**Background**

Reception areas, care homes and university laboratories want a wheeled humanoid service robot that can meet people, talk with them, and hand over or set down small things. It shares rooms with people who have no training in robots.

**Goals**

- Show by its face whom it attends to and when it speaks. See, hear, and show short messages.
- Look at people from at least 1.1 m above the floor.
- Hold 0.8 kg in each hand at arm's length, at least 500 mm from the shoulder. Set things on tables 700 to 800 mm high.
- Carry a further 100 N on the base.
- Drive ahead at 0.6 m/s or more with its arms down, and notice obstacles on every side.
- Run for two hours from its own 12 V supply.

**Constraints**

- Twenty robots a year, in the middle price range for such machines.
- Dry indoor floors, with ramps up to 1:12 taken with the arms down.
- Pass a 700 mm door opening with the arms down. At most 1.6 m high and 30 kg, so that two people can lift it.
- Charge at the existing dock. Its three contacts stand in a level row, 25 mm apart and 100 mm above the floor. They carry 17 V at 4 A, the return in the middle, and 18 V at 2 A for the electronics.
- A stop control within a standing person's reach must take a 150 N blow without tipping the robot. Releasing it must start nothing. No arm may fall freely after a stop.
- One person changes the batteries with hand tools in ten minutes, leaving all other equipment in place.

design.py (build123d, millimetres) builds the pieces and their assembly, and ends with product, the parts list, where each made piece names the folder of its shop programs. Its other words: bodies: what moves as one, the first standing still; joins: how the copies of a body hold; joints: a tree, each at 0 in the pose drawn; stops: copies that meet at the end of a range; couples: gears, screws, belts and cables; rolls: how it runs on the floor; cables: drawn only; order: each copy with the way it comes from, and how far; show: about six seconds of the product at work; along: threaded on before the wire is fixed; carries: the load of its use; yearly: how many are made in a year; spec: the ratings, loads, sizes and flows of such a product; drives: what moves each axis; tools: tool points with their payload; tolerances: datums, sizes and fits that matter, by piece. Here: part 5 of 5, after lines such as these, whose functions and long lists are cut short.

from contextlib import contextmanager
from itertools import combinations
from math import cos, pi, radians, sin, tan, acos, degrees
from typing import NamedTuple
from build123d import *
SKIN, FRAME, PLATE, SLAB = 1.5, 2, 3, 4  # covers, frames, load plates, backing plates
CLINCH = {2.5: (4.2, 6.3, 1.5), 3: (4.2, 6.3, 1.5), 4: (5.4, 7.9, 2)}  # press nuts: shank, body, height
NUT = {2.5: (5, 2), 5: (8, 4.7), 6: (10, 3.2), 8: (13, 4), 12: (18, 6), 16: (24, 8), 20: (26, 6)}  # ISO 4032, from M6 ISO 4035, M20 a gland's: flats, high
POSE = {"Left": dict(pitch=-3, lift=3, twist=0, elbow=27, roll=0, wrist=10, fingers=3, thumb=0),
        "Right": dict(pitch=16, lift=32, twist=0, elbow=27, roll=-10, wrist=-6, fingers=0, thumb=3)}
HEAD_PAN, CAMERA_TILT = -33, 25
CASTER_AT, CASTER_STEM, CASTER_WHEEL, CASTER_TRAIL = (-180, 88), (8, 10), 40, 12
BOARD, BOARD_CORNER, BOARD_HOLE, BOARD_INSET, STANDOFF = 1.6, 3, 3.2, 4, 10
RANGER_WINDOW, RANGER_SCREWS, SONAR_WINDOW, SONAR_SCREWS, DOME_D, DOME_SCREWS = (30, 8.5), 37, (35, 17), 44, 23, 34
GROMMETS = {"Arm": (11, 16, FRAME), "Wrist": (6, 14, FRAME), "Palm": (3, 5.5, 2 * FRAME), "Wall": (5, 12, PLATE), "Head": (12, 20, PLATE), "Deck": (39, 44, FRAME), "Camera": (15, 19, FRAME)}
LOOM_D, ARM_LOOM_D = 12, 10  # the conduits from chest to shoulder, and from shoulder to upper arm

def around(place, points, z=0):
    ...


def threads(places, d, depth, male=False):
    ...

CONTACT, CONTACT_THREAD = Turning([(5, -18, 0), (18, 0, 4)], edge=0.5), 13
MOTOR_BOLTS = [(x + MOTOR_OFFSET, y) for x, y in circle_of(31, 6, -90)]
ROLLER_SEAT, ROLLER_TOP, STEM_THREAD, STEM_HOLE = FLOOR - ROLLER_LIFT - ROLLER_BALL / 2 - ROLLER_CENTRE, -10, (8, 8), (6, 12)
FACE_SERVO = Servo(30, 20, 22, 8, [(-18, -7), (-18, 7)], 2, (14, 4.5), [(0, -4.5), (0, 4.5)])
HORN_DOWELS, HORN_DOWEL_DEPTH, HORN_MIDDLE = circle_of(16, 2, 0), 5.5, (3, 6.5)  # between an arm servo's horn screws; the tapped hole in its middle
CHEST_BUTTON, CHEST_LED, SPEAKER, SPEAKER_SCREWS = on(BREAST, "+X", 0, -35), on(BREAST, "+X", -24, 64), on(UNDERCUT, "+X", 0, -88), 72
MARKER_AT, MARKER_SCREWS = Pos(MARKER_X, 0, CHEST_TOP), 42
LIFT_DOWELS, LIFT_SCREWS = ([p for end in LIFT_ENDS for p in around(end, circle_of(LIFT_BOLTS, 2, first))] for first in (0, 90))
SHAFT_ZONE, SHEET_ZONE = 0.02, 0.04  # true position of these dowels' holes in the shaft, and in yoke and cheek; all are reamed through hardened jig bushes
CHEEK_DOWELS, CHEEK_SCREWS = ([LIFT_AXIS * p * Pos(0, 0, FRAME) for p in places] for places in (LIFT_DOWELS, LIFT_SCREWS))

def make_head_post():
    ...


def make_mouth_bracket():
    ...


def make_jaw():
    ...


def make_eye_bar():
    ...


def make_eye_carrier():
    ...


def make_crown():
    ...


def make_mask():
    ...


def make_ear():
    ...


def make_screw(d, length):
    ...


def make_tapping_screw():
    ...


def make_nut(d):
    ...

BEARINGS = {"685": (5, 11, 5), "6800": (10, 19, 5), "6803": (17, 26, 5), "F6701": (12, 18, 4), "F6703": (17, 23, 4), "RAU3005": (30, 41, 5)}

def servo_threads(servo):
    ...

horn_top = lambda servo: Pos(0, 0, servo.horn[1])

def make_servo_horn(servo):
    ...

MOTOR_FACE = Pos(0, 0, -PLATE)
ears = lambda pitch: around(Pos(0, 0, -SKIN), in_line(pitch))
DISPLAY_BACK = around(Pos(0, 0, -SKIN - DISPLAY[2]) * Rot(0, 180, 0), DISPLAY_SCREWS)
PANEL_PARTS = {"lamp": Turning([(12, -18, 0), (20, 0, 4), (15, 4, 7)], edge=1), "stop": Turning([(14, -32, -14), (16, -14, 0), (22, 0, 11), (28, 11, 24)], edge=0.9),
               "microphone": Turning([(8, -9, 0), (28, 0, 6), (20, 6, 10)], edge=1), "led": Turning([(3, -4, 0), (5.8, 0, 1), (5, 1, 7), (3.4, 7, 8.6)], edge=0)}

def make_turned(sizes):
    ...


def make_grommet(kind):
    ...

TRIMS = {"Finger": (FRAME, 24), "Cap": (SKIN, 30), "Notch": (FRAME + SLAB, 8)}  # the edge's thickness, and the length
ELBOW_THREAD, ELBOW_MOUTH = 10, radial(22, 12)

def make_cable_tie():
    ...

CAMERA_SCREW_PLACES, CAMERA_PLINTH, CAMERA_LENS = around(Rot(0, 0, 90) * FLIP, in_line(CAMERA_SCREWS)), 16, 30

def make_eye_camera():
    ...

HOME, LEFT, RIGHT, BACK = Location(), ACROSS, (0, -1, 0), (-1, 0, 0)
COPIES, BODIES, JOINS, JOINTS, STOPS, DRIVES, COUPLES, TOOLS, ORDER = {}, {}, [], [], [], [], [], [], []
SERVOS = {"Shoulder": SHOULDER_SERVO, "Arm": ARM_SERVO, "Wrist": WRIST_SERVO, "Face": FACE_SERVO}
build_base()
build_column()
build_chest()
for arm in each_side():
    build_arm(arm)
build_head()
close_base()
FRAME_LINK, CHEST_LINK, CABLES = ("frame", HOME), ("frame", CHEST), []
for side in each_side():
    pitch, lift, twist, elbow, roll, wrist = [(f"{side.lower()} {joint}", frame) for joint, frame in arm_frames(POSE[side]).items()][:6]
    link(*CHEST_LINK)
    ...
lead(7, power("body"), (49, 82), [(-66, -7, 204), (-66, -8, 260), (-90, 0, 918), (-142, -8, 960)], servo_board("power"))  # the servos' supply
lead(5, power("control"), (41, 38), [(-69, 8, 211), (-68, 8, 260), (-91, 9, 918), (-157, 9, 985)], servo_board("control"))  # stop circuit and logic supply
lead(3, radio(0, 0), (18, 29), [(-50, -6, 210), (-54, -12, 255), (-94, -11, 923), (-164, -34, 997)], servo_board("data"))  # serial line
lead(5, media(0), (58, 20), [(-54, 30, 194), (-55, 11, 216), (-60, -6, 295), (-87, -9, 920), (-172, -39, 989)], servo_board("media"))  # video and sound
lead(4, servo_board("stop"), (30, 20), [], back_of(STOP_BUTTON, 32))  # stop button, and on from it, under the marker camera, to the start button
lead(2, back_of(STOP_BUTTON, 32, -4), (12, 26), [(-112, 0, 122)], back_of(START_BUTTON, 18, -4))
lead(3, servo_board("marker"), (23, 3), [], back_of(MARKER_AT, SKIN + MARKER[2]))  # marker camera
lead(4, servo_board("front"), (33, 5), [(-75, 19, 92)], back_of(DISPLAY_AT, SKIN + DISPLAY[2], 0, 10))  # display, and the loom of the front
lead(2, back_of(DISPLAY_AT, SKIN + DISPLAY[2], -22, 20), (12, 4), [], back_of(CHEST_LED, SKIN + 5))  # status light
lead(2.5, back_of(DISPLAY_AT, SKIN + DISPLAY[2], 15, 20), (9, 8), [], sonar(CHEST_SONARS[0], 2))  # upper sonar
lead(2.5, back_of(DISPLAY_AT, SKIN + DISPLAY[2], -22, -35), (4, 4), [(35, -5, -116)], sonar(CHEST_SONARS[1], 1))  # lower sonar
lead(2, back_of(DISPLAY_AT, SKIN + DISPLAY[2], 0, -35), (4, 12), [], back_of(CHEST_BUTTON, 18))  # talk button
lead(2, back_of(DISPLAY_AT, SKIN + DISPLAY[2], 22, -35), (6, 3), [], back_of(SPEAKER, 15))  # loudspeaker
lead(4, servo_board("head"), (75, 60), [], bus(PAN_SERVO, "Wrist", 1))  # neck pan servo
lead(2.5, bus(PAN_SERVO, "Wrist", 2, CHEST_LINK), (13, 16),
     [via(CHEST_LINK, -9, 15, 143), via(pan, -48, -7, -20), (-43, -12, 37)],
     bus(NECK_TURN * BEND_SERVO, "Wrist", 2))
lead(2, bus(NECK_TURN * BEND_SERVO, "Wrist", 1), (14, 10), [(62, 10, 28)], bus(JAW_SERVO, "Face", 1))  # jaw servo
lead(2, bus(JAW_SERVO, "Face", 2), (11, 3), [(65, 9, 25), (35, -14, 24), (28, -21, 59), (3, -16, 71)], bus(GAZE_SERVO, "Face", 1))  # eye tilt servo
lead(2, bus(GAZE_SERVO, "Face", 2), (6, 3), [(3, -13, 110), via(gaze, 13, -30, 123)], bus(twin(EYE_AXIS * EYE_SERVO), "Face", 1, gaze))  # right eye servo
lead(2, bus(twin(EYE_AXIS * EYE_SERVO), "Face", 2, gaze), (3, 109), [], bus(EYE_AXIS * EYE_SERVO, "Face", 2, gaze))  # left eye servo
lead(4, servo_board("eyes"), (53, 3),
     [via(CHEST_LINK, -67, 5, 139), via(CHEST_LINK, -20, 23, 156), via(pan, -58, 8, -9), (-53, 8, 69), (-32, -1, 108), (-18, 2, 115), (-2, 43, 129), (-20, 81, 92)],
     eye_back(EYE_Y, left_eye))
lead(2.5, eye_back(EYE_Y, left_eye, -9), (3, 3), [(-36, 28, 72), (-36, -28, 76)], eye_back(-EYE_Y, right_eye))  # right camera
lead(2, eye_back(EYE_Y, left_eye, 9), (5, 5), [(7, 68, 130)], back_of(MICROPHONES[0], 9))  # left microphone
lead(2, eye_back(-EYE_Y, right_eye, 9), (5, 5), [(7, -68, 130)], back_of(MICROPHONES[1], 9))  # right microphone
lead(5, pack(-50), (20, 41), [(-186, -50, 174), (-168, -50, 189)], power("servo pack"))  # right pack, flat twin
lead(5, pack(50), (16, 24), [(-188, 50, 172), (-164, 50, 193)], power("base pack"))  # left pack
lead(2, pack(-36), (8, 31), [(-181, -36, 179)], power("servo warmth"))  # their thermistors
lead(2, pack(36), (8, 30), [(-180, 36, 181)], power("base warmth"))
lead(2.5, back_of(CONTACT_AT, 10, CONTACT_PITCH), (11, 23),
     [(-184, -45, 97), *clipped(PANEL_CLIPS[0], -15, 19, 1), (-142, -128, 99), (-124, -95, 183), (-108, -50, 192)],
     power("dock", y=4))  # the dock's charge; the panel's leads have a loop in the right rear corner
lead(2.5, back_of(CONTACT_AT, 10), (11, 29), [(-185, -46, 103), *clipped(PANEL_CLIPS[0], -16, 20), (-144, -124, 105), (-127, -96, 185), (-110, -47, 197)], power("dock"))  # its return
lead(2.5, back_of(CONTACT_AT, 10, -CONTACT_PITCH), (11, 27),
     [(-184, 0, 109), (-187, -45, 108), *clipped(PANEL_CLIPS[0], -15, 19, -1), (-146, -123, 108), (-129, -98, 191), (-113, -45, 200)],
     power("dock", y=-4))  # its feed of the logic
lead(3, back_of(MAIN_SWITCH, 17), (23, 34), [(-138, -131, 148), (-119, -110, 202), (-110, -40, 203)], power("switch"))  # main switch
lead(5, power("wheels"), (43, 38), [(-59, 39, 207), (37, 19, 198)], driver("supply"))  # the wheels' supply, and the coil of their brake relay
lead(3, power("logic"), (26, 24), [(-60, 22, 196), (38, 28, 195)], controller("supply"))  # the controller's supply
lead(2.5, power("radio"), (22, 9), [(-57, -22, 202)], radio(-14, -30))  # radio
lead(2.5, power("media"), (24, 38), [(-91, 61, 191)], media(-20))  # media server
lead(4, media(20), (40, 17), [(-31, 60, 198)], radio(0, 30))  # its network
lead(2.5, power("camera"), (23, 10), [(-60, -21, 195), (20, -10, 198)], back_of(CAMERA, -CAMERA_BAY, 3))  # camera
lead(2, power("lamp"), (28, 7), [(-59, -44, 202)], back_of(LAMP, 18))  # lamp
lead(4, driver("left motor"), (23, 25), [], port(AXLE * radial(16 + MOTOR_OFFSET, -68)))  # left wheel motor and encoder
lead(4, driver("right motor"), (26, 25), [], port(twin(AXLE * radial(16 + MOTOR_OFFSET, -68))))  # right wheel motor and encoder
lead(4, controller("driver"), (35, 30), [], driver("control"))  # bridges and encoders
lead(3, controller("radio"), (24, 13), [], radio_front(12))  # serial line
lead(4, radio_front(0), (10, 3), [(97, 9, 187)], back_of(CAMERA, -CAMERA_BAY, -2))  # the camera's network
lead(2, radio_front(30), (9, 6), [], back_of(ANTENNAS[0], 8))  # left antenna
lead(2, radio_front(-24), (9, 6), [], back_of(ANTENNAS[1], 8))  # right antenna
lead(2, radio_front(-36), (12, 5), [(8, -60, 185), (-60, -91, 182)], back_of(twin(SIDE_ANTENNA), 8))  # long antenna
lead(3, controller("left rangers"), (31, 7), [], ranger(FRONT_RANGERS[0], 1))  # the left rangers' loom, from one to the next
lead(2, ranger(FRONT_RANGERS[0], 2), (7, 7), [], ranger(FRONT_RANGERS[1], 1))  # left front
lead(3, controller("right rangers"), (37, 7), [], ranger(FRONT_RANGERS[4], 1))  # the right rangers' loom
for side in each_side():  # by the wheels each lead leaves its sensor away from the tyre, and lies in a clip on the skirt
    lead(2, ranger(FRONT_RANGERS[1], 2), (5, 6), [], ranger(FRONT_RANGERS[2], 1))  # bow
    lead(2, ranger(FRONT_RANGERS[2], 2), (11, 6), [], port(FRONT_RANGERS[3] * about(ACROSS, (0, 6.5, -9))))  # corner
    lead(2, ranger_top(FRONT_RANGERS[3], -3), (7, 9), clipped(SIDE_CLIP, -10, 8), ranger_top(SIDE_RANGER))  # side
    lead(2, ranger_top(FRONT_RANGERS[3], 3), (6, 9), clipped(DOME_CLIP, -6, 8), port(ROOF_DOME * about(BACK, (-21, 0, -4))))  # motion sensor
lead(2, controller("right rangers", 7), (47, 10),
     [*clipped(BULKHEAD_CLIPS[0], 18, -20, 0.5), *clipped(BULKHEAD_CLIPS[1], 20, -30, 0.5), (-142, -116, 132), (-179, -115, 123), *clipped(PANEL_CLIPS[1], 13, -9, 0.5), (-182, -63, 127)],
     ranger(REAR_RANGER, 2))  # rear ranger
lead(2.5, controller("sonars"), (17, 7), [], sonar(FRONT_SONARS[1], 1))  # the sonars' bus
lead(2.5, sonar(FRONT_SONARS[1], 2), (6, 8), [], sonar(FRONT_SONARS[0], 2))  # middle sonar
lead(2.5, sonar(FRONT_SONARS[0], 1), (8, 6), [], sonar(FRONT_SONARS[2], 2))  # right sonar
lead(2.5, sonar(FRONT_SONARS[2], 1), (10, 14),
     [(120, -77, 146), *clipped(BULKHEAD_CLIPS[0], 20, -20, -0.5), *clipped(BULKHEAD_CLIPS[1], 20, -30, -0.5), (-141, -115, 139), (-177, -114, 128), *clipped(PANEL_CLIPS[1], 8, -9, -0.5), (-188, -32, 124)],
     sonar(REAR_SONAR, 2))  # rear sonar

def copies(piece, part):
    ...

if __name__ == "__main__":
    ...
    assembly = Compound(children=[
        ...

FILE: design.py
        *copies("Face servo output", make_servo_horn(FACE_SERVO)),  # Face servo output
        *copies("Jaw", make_jaw()),  # Jaw
        *copies("Screw M2x5", make_screw(2, 5)),  # Screw M2x5
        *copies("Screw M2x6", make_screw(2, 6)),  # Screw M2x6
        *copies("Mouth bracket", make_mouth_bracket()),  # Mouth bracket
        *copies("Head post", make_head_post()),  # Head post
        *copies("Head grommet", make_grommet("Head")),  # Head grommet
        *copies("Screw M2x8", make_screw(2, 8)),  # Screw M2x8
        *copies("Eye bar", make_eye_bar()),  # Eye bar
        *copies("Eye carrier", make_eye_carrier()),  # Eye carrier
        *copies("Eye camera", make_eye_camera()),  # Eye camera
        *copies("Tapping screw", make_tapping_screw()),  # Tapping screw
        *copies("Crown", make_crown()),  # Crown
        *copies("Microphone", make_turned(PANEL_PARTS["microphone"])),  # Microphone
        *copies("Nut M8", make_nut(8)),  # Nut M8
        *copies("Mask", make_mask()),  # Mask
        *copies("Ear", make_ear()),  # Ear
        *copies("Cable tie", make_cable_tie()),  # Cable tie
    ])

ORANGE, GREY, BLACK, BRIGHT, WHITE = "#f2400c paint", "#8a8e94 paint", "black paint", "aluminium", "white plastic"
BENT, BAR, STEEL = "aluminium 5052-H32", "aluminium 6061-T6", "steel C45"


def made(material, finish, *names, **more):
    return {n: {"folder": n.lower().replace(" ", "_"), "material": material, "finish": finish, **more} for n in names}


def handed(*names):
    return [f"{side} {n}" for n in names for side in ("Left", "Right")]


def bought(name, finish, grams, material="ABS", **more):
    return {"bought": name, "finish": finish, "material": material, "grams": grams, **more}


def stud(d, length):
    return threads([HOME], d, length, male=True)


SERVO_NAMES = {"Shoulder": ("bus servo 40 x 61 x 40, 12 V 5.2 A, 290:1, 10.8 N m, 35 rpm, aluminium case, spline 8 x 15 teeth, encoder input", 165, BAR),
               "Arm": ("bus servo 40 x 65 x 46, 12 V 5.2 A, 360:1, 13.5 N m, 28 rpm, aluminium case, horn with two 3 mm dowel holes", 175, BAR),
               "Wrist": ("bus servo 28 x 41 x 35, 12 V 2.3 A, 353:1, 4.1 N m, 46 rpm, aluminium case", 82, BAR), "Face": ("bus servo 20 x 30 x 22, 12 V 0.5 A, 288:1, 0.5 N m", 20, "ABS")}
GEARMOTOR, WHEEL = "DC gear motor 37 mm, offset shaft, 12 V 2.5 A, 50:1, 80 rpm, 800 counts a turn", "wheel 178 x 25, rubber on nylon"
SWIVEL, BALL_UNIT, NETWORK_CAMERA = "swivel castor 40 mm, M8 stem", "steel ball transfer unit 16 mm, M6 stud", "pan-tilt servo motor unit with zoom network camera, 12 V 6 W"
PIECES = {
    **made(BENT, ORANGE, "Front skirt", "Rear panel", "Chest front", "Chest back", "Forearm side", "Forearm frame", "Palm front", "Palm back", "Mask", *handed("side shell", "column side", "chest side")),
    **made(BENT, GREY, "Deck", "Column front", "Column back", "Neck bracket", "Shoulder yoke", "Yoke cheek", "Upper arm spine", "Forearm cover", "Palm cover",
           "Head post", "Upper lip", "Jaw", "Crown", "Ear", *handed("shoulder housing", "shoulder cap", "upper arm channel")),
    **made(BENT, BLACK, "Floor plate", "Battery cage", "Battery strap", "Column foot", "Column rib", "Housing plate", "Gear plate", "Gear guard", "Twist plate", "Chest floor", "Cross plate",
           "Display strap", "Servo cradle", "Servo clevis", "Neck clevis", "Mouth bracket", "Eye bar", *handed("bulkhead", "shoulder wall")),
    **made(BENT, BRIGHT, "Finger link", "Finger plate", "Horn shim", "Case shim"),
    **made(BAR, BRIGHT, "Axle housing", "Wheel hub", "Pitch cartridge", "Twist hub", "Twist ring", "Roll hub", "Idler", "End washer", "Finger spacer", "Knuckle post", "Thumb post",
           "Race spacer", "Roll spacer", "Twist spacer"),
    **made(BAR, "black anodised aluminium", "Roll ring"),
    **made("rubber", "black rubber", "Palm pad"),
    **made(STEEL, "blackened steel", "Wheel axle", "Pitch shaft", "Lift shaft"),
    **made(STEEL, "blackened steel", "Roller stem", threads=threads([Pos(0, 0, ROLLER_TOP + STEM_THREAD[1])], *STEM_THREAD, male=True)),
    **made("alloy steel 42CrMo4", "blackened steel", "Shoulder pinion", "Shoulder gear"),
    **made("brass C360", "brass", "Charging contact", threads=threads([Pos(0, 0, CONTACT.outside[0][1] + CONTACT_THREAD)], 5, CONTACT_THREAD, male=True)),
    **made("brass C360", "brass", "Idler pin"),
    **made("acetal (POM)", WHITE, "Loom post"),
    **made("acetal (POM)", "black plastic", "Contact block"),
    **made("PA12", WHITE, "Eye carrier"),
    **made("PA12", "grey plastic", *handed("gear cover")),
    **made("ABS", "black plastic", "Battery liner"),
    **made("foam", "black foam", "Battery pad"),
    **made("FR4", "green", "Power board", "Motor driver board", "Controller board", "Servo board", "Shoulder board"),
    **{n: {"bought": ("ISO7045 " if n.startswith("Screw M2x") else "ISO7380 ") + n.split()[-1], "finish": "zinc steel"} for n in COPIES if n.startswith("Screw")},
    **{n: {"bought": "ISO4026 " + n.split()[-1]} for n in COPIES if n.startswith("Set screw")},
    **{n: {"bought": "ISO10642 " + n.split()[-1], "finish": "zinc steel"} for n in COPIES if n.startswith("Sunk screw")},
    **{n: {"bought": "ISO2338 " + n.split()[-1]} for n in COPIES if n.startswith("Dowel")},
    **{f"Press nut M{d}": {"bought": f"CLINCH M{d}"} for d in CLINCH},
    **{f"Nut M{d}": {"bought": f"ISO4032 M{d}" if d < 6 else f"ISO4035 M{d}" + "x1" * (d > 8)} for d in NUT if d < 20},
    "Nut M20": bought("gland lock nut M20 x 1.5", "light grey plastic", 2, "PA6", threads=threads([Pos(0, 0, NUT[20][1])], 20, NUT[20][1])),
    **{f"Bearing {k} {ring}": {"bought": f"BEARING {k}"} for k in BEARINGS if k.isdigit() for ring in ("inner", "outer")},
    **{f"Bearing {k} {ring}": bought("{} {} x {} x {}".format(name, *BEARINGS[k]), "steel", round(grams * share, 1), "bearing steel 100Cr6") for ring, share in (("inner", 1 / 3), ("outer", 2 / 3))
       for k, name, grams in (("F6701", "flanged ball bearing F6701ZZ", 3.4), ("F6703", "flanged ball bearing F6703ZZ", 4), ("RAU3005", "crossed roller bearing RAU3005", 21))},
    **{f"{k} servo": bought(name, "black plastic" if case == "ABS" else BLACK, grams - 4, case, threads=servo_threads(SERVOS[k])) for k, (name, grams, case) in SERVO_NAMES.items()},
    **{f"{k} servo output": bought(name, "steel", 4, STEEL, threads=[] if k == "Shoulder" else
                                   threads(around(horn_top(SERVOS[k]), SERVOS[k].bolts), SERVOS[k].screw, SERVOS[k].horn[1] - 0.5) + threads([horn_top(SERVOS[k])] * (k == "Arm"), *HORN_MIDDLE))
       for k, (name, *_) in SERVO_NAMES.items()},
    "Standoff": {"bought": f"STANDOFF M3x{STANDOFF}"},
    "Tapping screw": {"bought": "TAPPING 2.2x6.5"},
    "Main switch": {"bought": "SWITCH rocker", "finish": "black plastic"},
    "Status light": {"bought": "LED 5", "finish": "blue plastic"},
    "Key": bought("parallel key DIN 6885 A 5 x 5 x 12", "steel", 2.2, STEEL),
    "Stage spacer": bought("spacer 3.2 x 6 x 10", BRIGHT, 0.5, BAR),
    "Encoder ring": bought("magnetic code ring 28 x 34 x 3", "dark grey plastic", 4, STEEL),
    "Encoder head": bought("absolute encoder read head for the code ring, 14 bit, 5 V 30 mA", "black plastic", 2),
    "Loom elbow": bought("hinged conduit elbow 90 degrees, M20, for 12 mm conduit", "light grey plastic", 9, "PA6", threads=stud(20, ELBOW_THREAD)),
    **{n: bought(f"push-mount cable tie 4.8 wide, for a 5 mm hole, round {d} mm conduit", "black plastic", 0.7, "PA6") for n, d in (("Loom tie", LOOM_D), ("Arm loom tie", ARM_LOOM_D))},
    **{f"{k} trim": bought(f"rubber edge trim for {grip} mm, {length} long", "black rubber", 0.4, "rubber") for k, (grip, length) in TRIMS.items()},
    "Cable tie": bought("cable tie 4.8 wide", "black plastic", 0.4, "PA6"),
    "Cable clip": bought("self-adhesive cable clip 12 x 14", "black plastic", 0.3, "PA6"),
    "Shim ring": bought("shim ring 17 x 19 x 1", "steel", 0.5, STEEL),
    **{f"{k} grommet": bought(f"split rubber grommet {bore} x {hole} x {grip}" + ", oval" * (k == "Palm"), "black rubber", round((hole ** 2 - bore ** 2) * (grip + 4) / 1000, 1), "rubber") for k, (bore, hole, grip) in GROMMETS.items()},
    "Finger pad": bought("rubber tube 4.5 x 11, 11 long", "black rubber", 1, "rubber"),
    "Thumb pad": bought("rubber tube 4.5 x 11, 48 long", "black rubber", 4, "rubber"),
    "Gearmotor": bought(GEARMOTOR, "steel", 330, STEEL, threads=threads(around(MOTOR_FACE, MOTOR_BOLTS), 3, 3.6)),
    "Gearmotor shaft": bought(GEARMOTOR, "steel", 5, STEEL),
    "Wheel rim": bought(WHEEL, "light grey plastic", 120, "PA6"),
    "Tyre": bought(WHEEL, "black rubber", 190, "rubber"),
    "Caster plate": bought(SWIVEL, "zinc steel", 40, STEEL, threads=stud(*CASTER_STEM)),
    "Caster fork": bought(SWIVEL, "zinc steel", 35, STEEL),
    "Caster wheel": bought(SWIVEL, "grey plastic", 22, "PA6"),
    "Roller cup": bought(BALL_UNIT, "zinc steel", 26, STEEL, threads=stud(6, 8)),
    "Roller ball": bought(BALL_UNIT, "steel", 17, "bearing steel 100Cr6"),
    "Battery": bought("NiMH battery pack 12 V 13 Ah, ten F cells, with thermistor, 70 C thermal cut-out and 30 A fuse", "dark green plastic", 2400),
    "Radio": bought("802.11g wireless unit with two serial ports and two network ports, 12 V 4 W", "dark grey plastic", 140),
    "Media server": bought("network video server, two cameras, two microphones and a sound output, 12 V 4 W", "dark grey plastic", 130),
    "Antenna": bought("2.4 GHz rod antenna, bulkhead mount", "black plastic", 16, threads=stud(6, 8)),
    "Side antenna": bought("2.4 GHz long rod antenna, bulkhead mount", "black plastic", 20, threads=stud(6, 8)),
    "Ranger": bought("infrared ranger 100 to 800 mm, 5 V 30 mA", "black plastic", 5, threads=threads(ears(RANGER_SCREWS), 3, 5)),
    "Sonar": bought("ultrasonic ranger 40 kHz, 5 V 20 mA", "dark grey plastic", 14, threads=threads(ears(SONAR_SCREWS), 3, 5)),
    "Motion sensor": bought("pyroelectric motion sensor, 5 V 5 mA", WHITE, 8, threads=threads(ears(DOME_SCREWS), 3, 5)),
    "Speaker": bought("loudspeaker 8 ohm 2 W, 80 x 26", "black plastic", 35, threads=threads(ears(SPEAKER_SCREWS), 3, 5)),
    "Marker camera": bought("ceiling marker camera, 12 V 1 W", "black plastic", 60, threads=threads(ears(MARKER_SCREWS), 3, 6)),
    "Display": bought("3.5 inch colour display module, serial, 5 V 1.5 W", "#1c1e22 plastic", 70, threads=threads(DISPLAY_BACK, 3, 6)),
    "Lamp": bought("panel lamp 12 mm, green, 12 V 0.2 W", "#3cc878 plastic", 8, threads=stud(12, 18)),
    "Talk button": bought("push button 12 mm, 24 V 1 A", "steel", 12, threads=stud(12, 18)),
    "Start button": bought("push button 12 mm, green, normally open, 24 V 1 A", "#3cc878 plastic", 12, threads=stud(12, 18)),
    "Stop button": bought("emergency stop button 16 mm, latching, normally closed, 24 V 3 A", "dark red plastic", 25, threads=stud(16, 14)),
    "Microphone": bought("panel microphone capsule, 5 V", "black plastic", 8, threads=stud(8, 9)),
    "Eye camera": bought("colour board camera 640 x 480, 5 V 0.5 W", "black plastic", 22),
    "Camera base": bought(NETWORK_CAMERA, WHITE, 140, threads=threads(CAMERA_SCREW_PLACES, 4, 9)),
    "Camera turret": bought(NETWORK_CAMERA, WHITE, 140),
    "Camera head": bought(NETWORK_CAMERA, WHITE, 50),
    "Camera lens": bought(NETWORK_CAMERA, "black plastic", 2),
    "Camera sensor": bought(NETWORK_CAMERA, "dark grey plastic", 1),
}


def arms(**angles):
    return {f"{side.lower()} {joint}": angle - POSE[side][joint] for side in POSE for joint, angle in angles.items()}


def dowel_holes(places, zone):
    return {"features": [{"at": [round(c, 2) for c in (p * Pos(0, 0, -FRAME / 2)).position], "size": "H7", "position": zone} for p in places]}


product = {
    "name": "Hawk wheeled humanoid service robot",
    "yearly": 20,
    "pieces": PIECES,
    "bodies": BODIES,
    "joins": JOINS,
    "joints": JOINTS,
    "stops": STOPS,
    "couples": COUPLES,
    "drives": DRIVES,
    "tools": TOOLS,
    "rolls": {"along": [1, 0, 0], "wheels": [["left wheel", "Tyre-1"], ["right wheel", "Tyre-2"], ["left caster wheel", "Caster wheel-1"], ["right caster wheel", "Caster wheel-2"]]},
    # Electrics
    # Two NiMH packs of 12 V 13 Ah (10 to 15.5 V), never joined: the right one feeds the servos, the left one wheels and logic. Each has its own fuse, cut-out and thermistor.
    #     Their XT60 plugs do not enter the servos' outlet, which is of their own gender.
    # Dock (not drawn), 17 V at a steady 4 A: the manager on the Power board gives it to one pack at a time, by a switch and a diode each, so the contacts are dead.
    #     Its third contact, 18 V 2 A, carries the whole logic by a fuse and a diode, so a running robot fills both packs in seven hours.
    #     The manager reads both packs' volts and warmth, the dock and both drive rails, ends each charge, tells the Controller board by I2C, and switches off at 10 V.
    # Logic: 5 A fuse, main switch, the manager's cut-off, and two converters on the Power board.
    #     12 V, steady from 9 to 36 V, 1.8 A of 5: radio, media server, network camera, lamp, marker camera, the Servo board's converters and the relays' coils.
    #     5 V, 0.5 A of 2: Controller board and the base's sensors. On the Servo board, 5 V 1 A for display, sonars and loudspeaker, and an isolated 5 V for eyes and microphones.
    # Stop: the button, normally closed, lies in the coil circuit of all three relays, which hold themselves. Releasing it starts nothing; the start button does, if the manager permits.
    #     Both processors read the coils' state and drop their commands. The servos' relay falls back on a resistor of 0.47 ohm; through it each driver's diodes brake
    #     its motor, and a loaded arm sinks at about 35 degrees a second. The wheels' brake relay lays each motor on 2.2 ohm, also with the robot off: it stands
    #     in 0.15 m from full speed, and creeps at 0.1 m/s on a ramp of 1:12. The joints have no holding brakes.
    # Wheels: 7.5 A fuse, relay, Motor driver board, one DRV8874, limited to 2.9 A, for each motor (2.5 A); a six-core cable to each motor and its encoder, which the Controller board counts.
    #     The controller ramps at 0.5 m/s2, and gives 0.75 m/s only ahead with the arms hanging; backward, or with an arm out, 0.3 m/s. A caught castor tips the robot from 0.56 m/s.
    # Servos, for 10 to 16 V: 21 A with all at rated torque, 38 A for a moment with all at their limits; 30 A fuse and relay, XT60 plugs and 4 mm2 up the column to the Servo board.
    #     Arm, 9.4 A rated and 16.5 A at the limits: 4 A for the pitch servo; 15 A for the loom (14.3 A, two pins and 2 x 1 mm2 a pole) to the Shoulder board, which has
    #     4 A each for lift (2.2 A), twist and elbow (3.25 A) and 6.3 A for roll, wrist, fingers and thumb (4 x 1.4 A). Behind these fuses all cores are 0.5 mm2.
    #     Head, 2.5 A rated and 4.8 A at the limits: 5 A fuse, JST VH plug, 0.5 mm2 to neck pan, neck tilt, jaw, eye tilt, right eye and left eye.
    # Each servo has its own driver and position sensor, on one RS-485 bus, which is terminated and biased on the Servo board.
    #     The shoulder servos also read an absolute encoder on their gear wheels, so no axis is zeroed at power-on.
    # Sensors: ten rangers and two motion sensors by two looms, and four sonars by one bus, on the Controller board; two sonars, talk button, status light, display and
    #     marker camera on the Servo board. Eye cameras, microphones and the loudspeaker's amplifier are wired through it to the media server, with returns of their own.
    #     The radio, with its three antennas, has a serial line to each of these two boards, and a network line to the media server and the network camera.
    # Plugs, ring lugs and the branches of the leads are not drawn: a cable ends at its socket, or at the unit where it branches
    "cables": CABLES,
    "order": ORDER,
    "show": [
        {"move": {"roll": 300, "neck pan": -HEAD_PAN, "camera pan": 30}, "seconds": 1.2},
        {"move": {**arms(pitch=30, lift=8, elbow=65, fingers=45, thumb=45), "neck tilt": -18, "eye tilt": -15, "left eye": -12, "right eye": -12}, "seconds": 1.2},
        {"move": {**arms(pitch=50, elbow=40, twist=-15, fingers=3, thumb=3), "camera tilt": 25}, "seconds": 1},
        {"move": {**arms(pitch=80, elbow=30, roll=60, wrist=-30), "neck tilt": 10, "eye tilt": 10, "jaw": 18}, "seconds": 1.2},
        {"move": {**arms(pitch=10, lift=75, twist=70, elbow=90, roll=0, wrist=20, fingers=40, thumb=40), "neck pan": 30 - HEAD_PAN, "jaw": 0, "left eye": 15, "right eye": 15}, "seconds": 1.4},
    ],
    "tolerances": {"Lift shaft": dowel_holes(LIFT_DOWELS, SHAFT_ZONE), "Shoulder yoke": dowel_holes(CHEEK_DOWELS[:2], SHEET_ZONE), "Yoke cheek": dowel_holes(CHEEK_DOWELS[2:], SHEET_ZONE)},
    "carries": [{"on": ["Deck-1"], "newtons": 100}],
    "spec": {"size": [None, None, 1400], "grams": 21000, "volts": 12, "run_hours": 2},
}
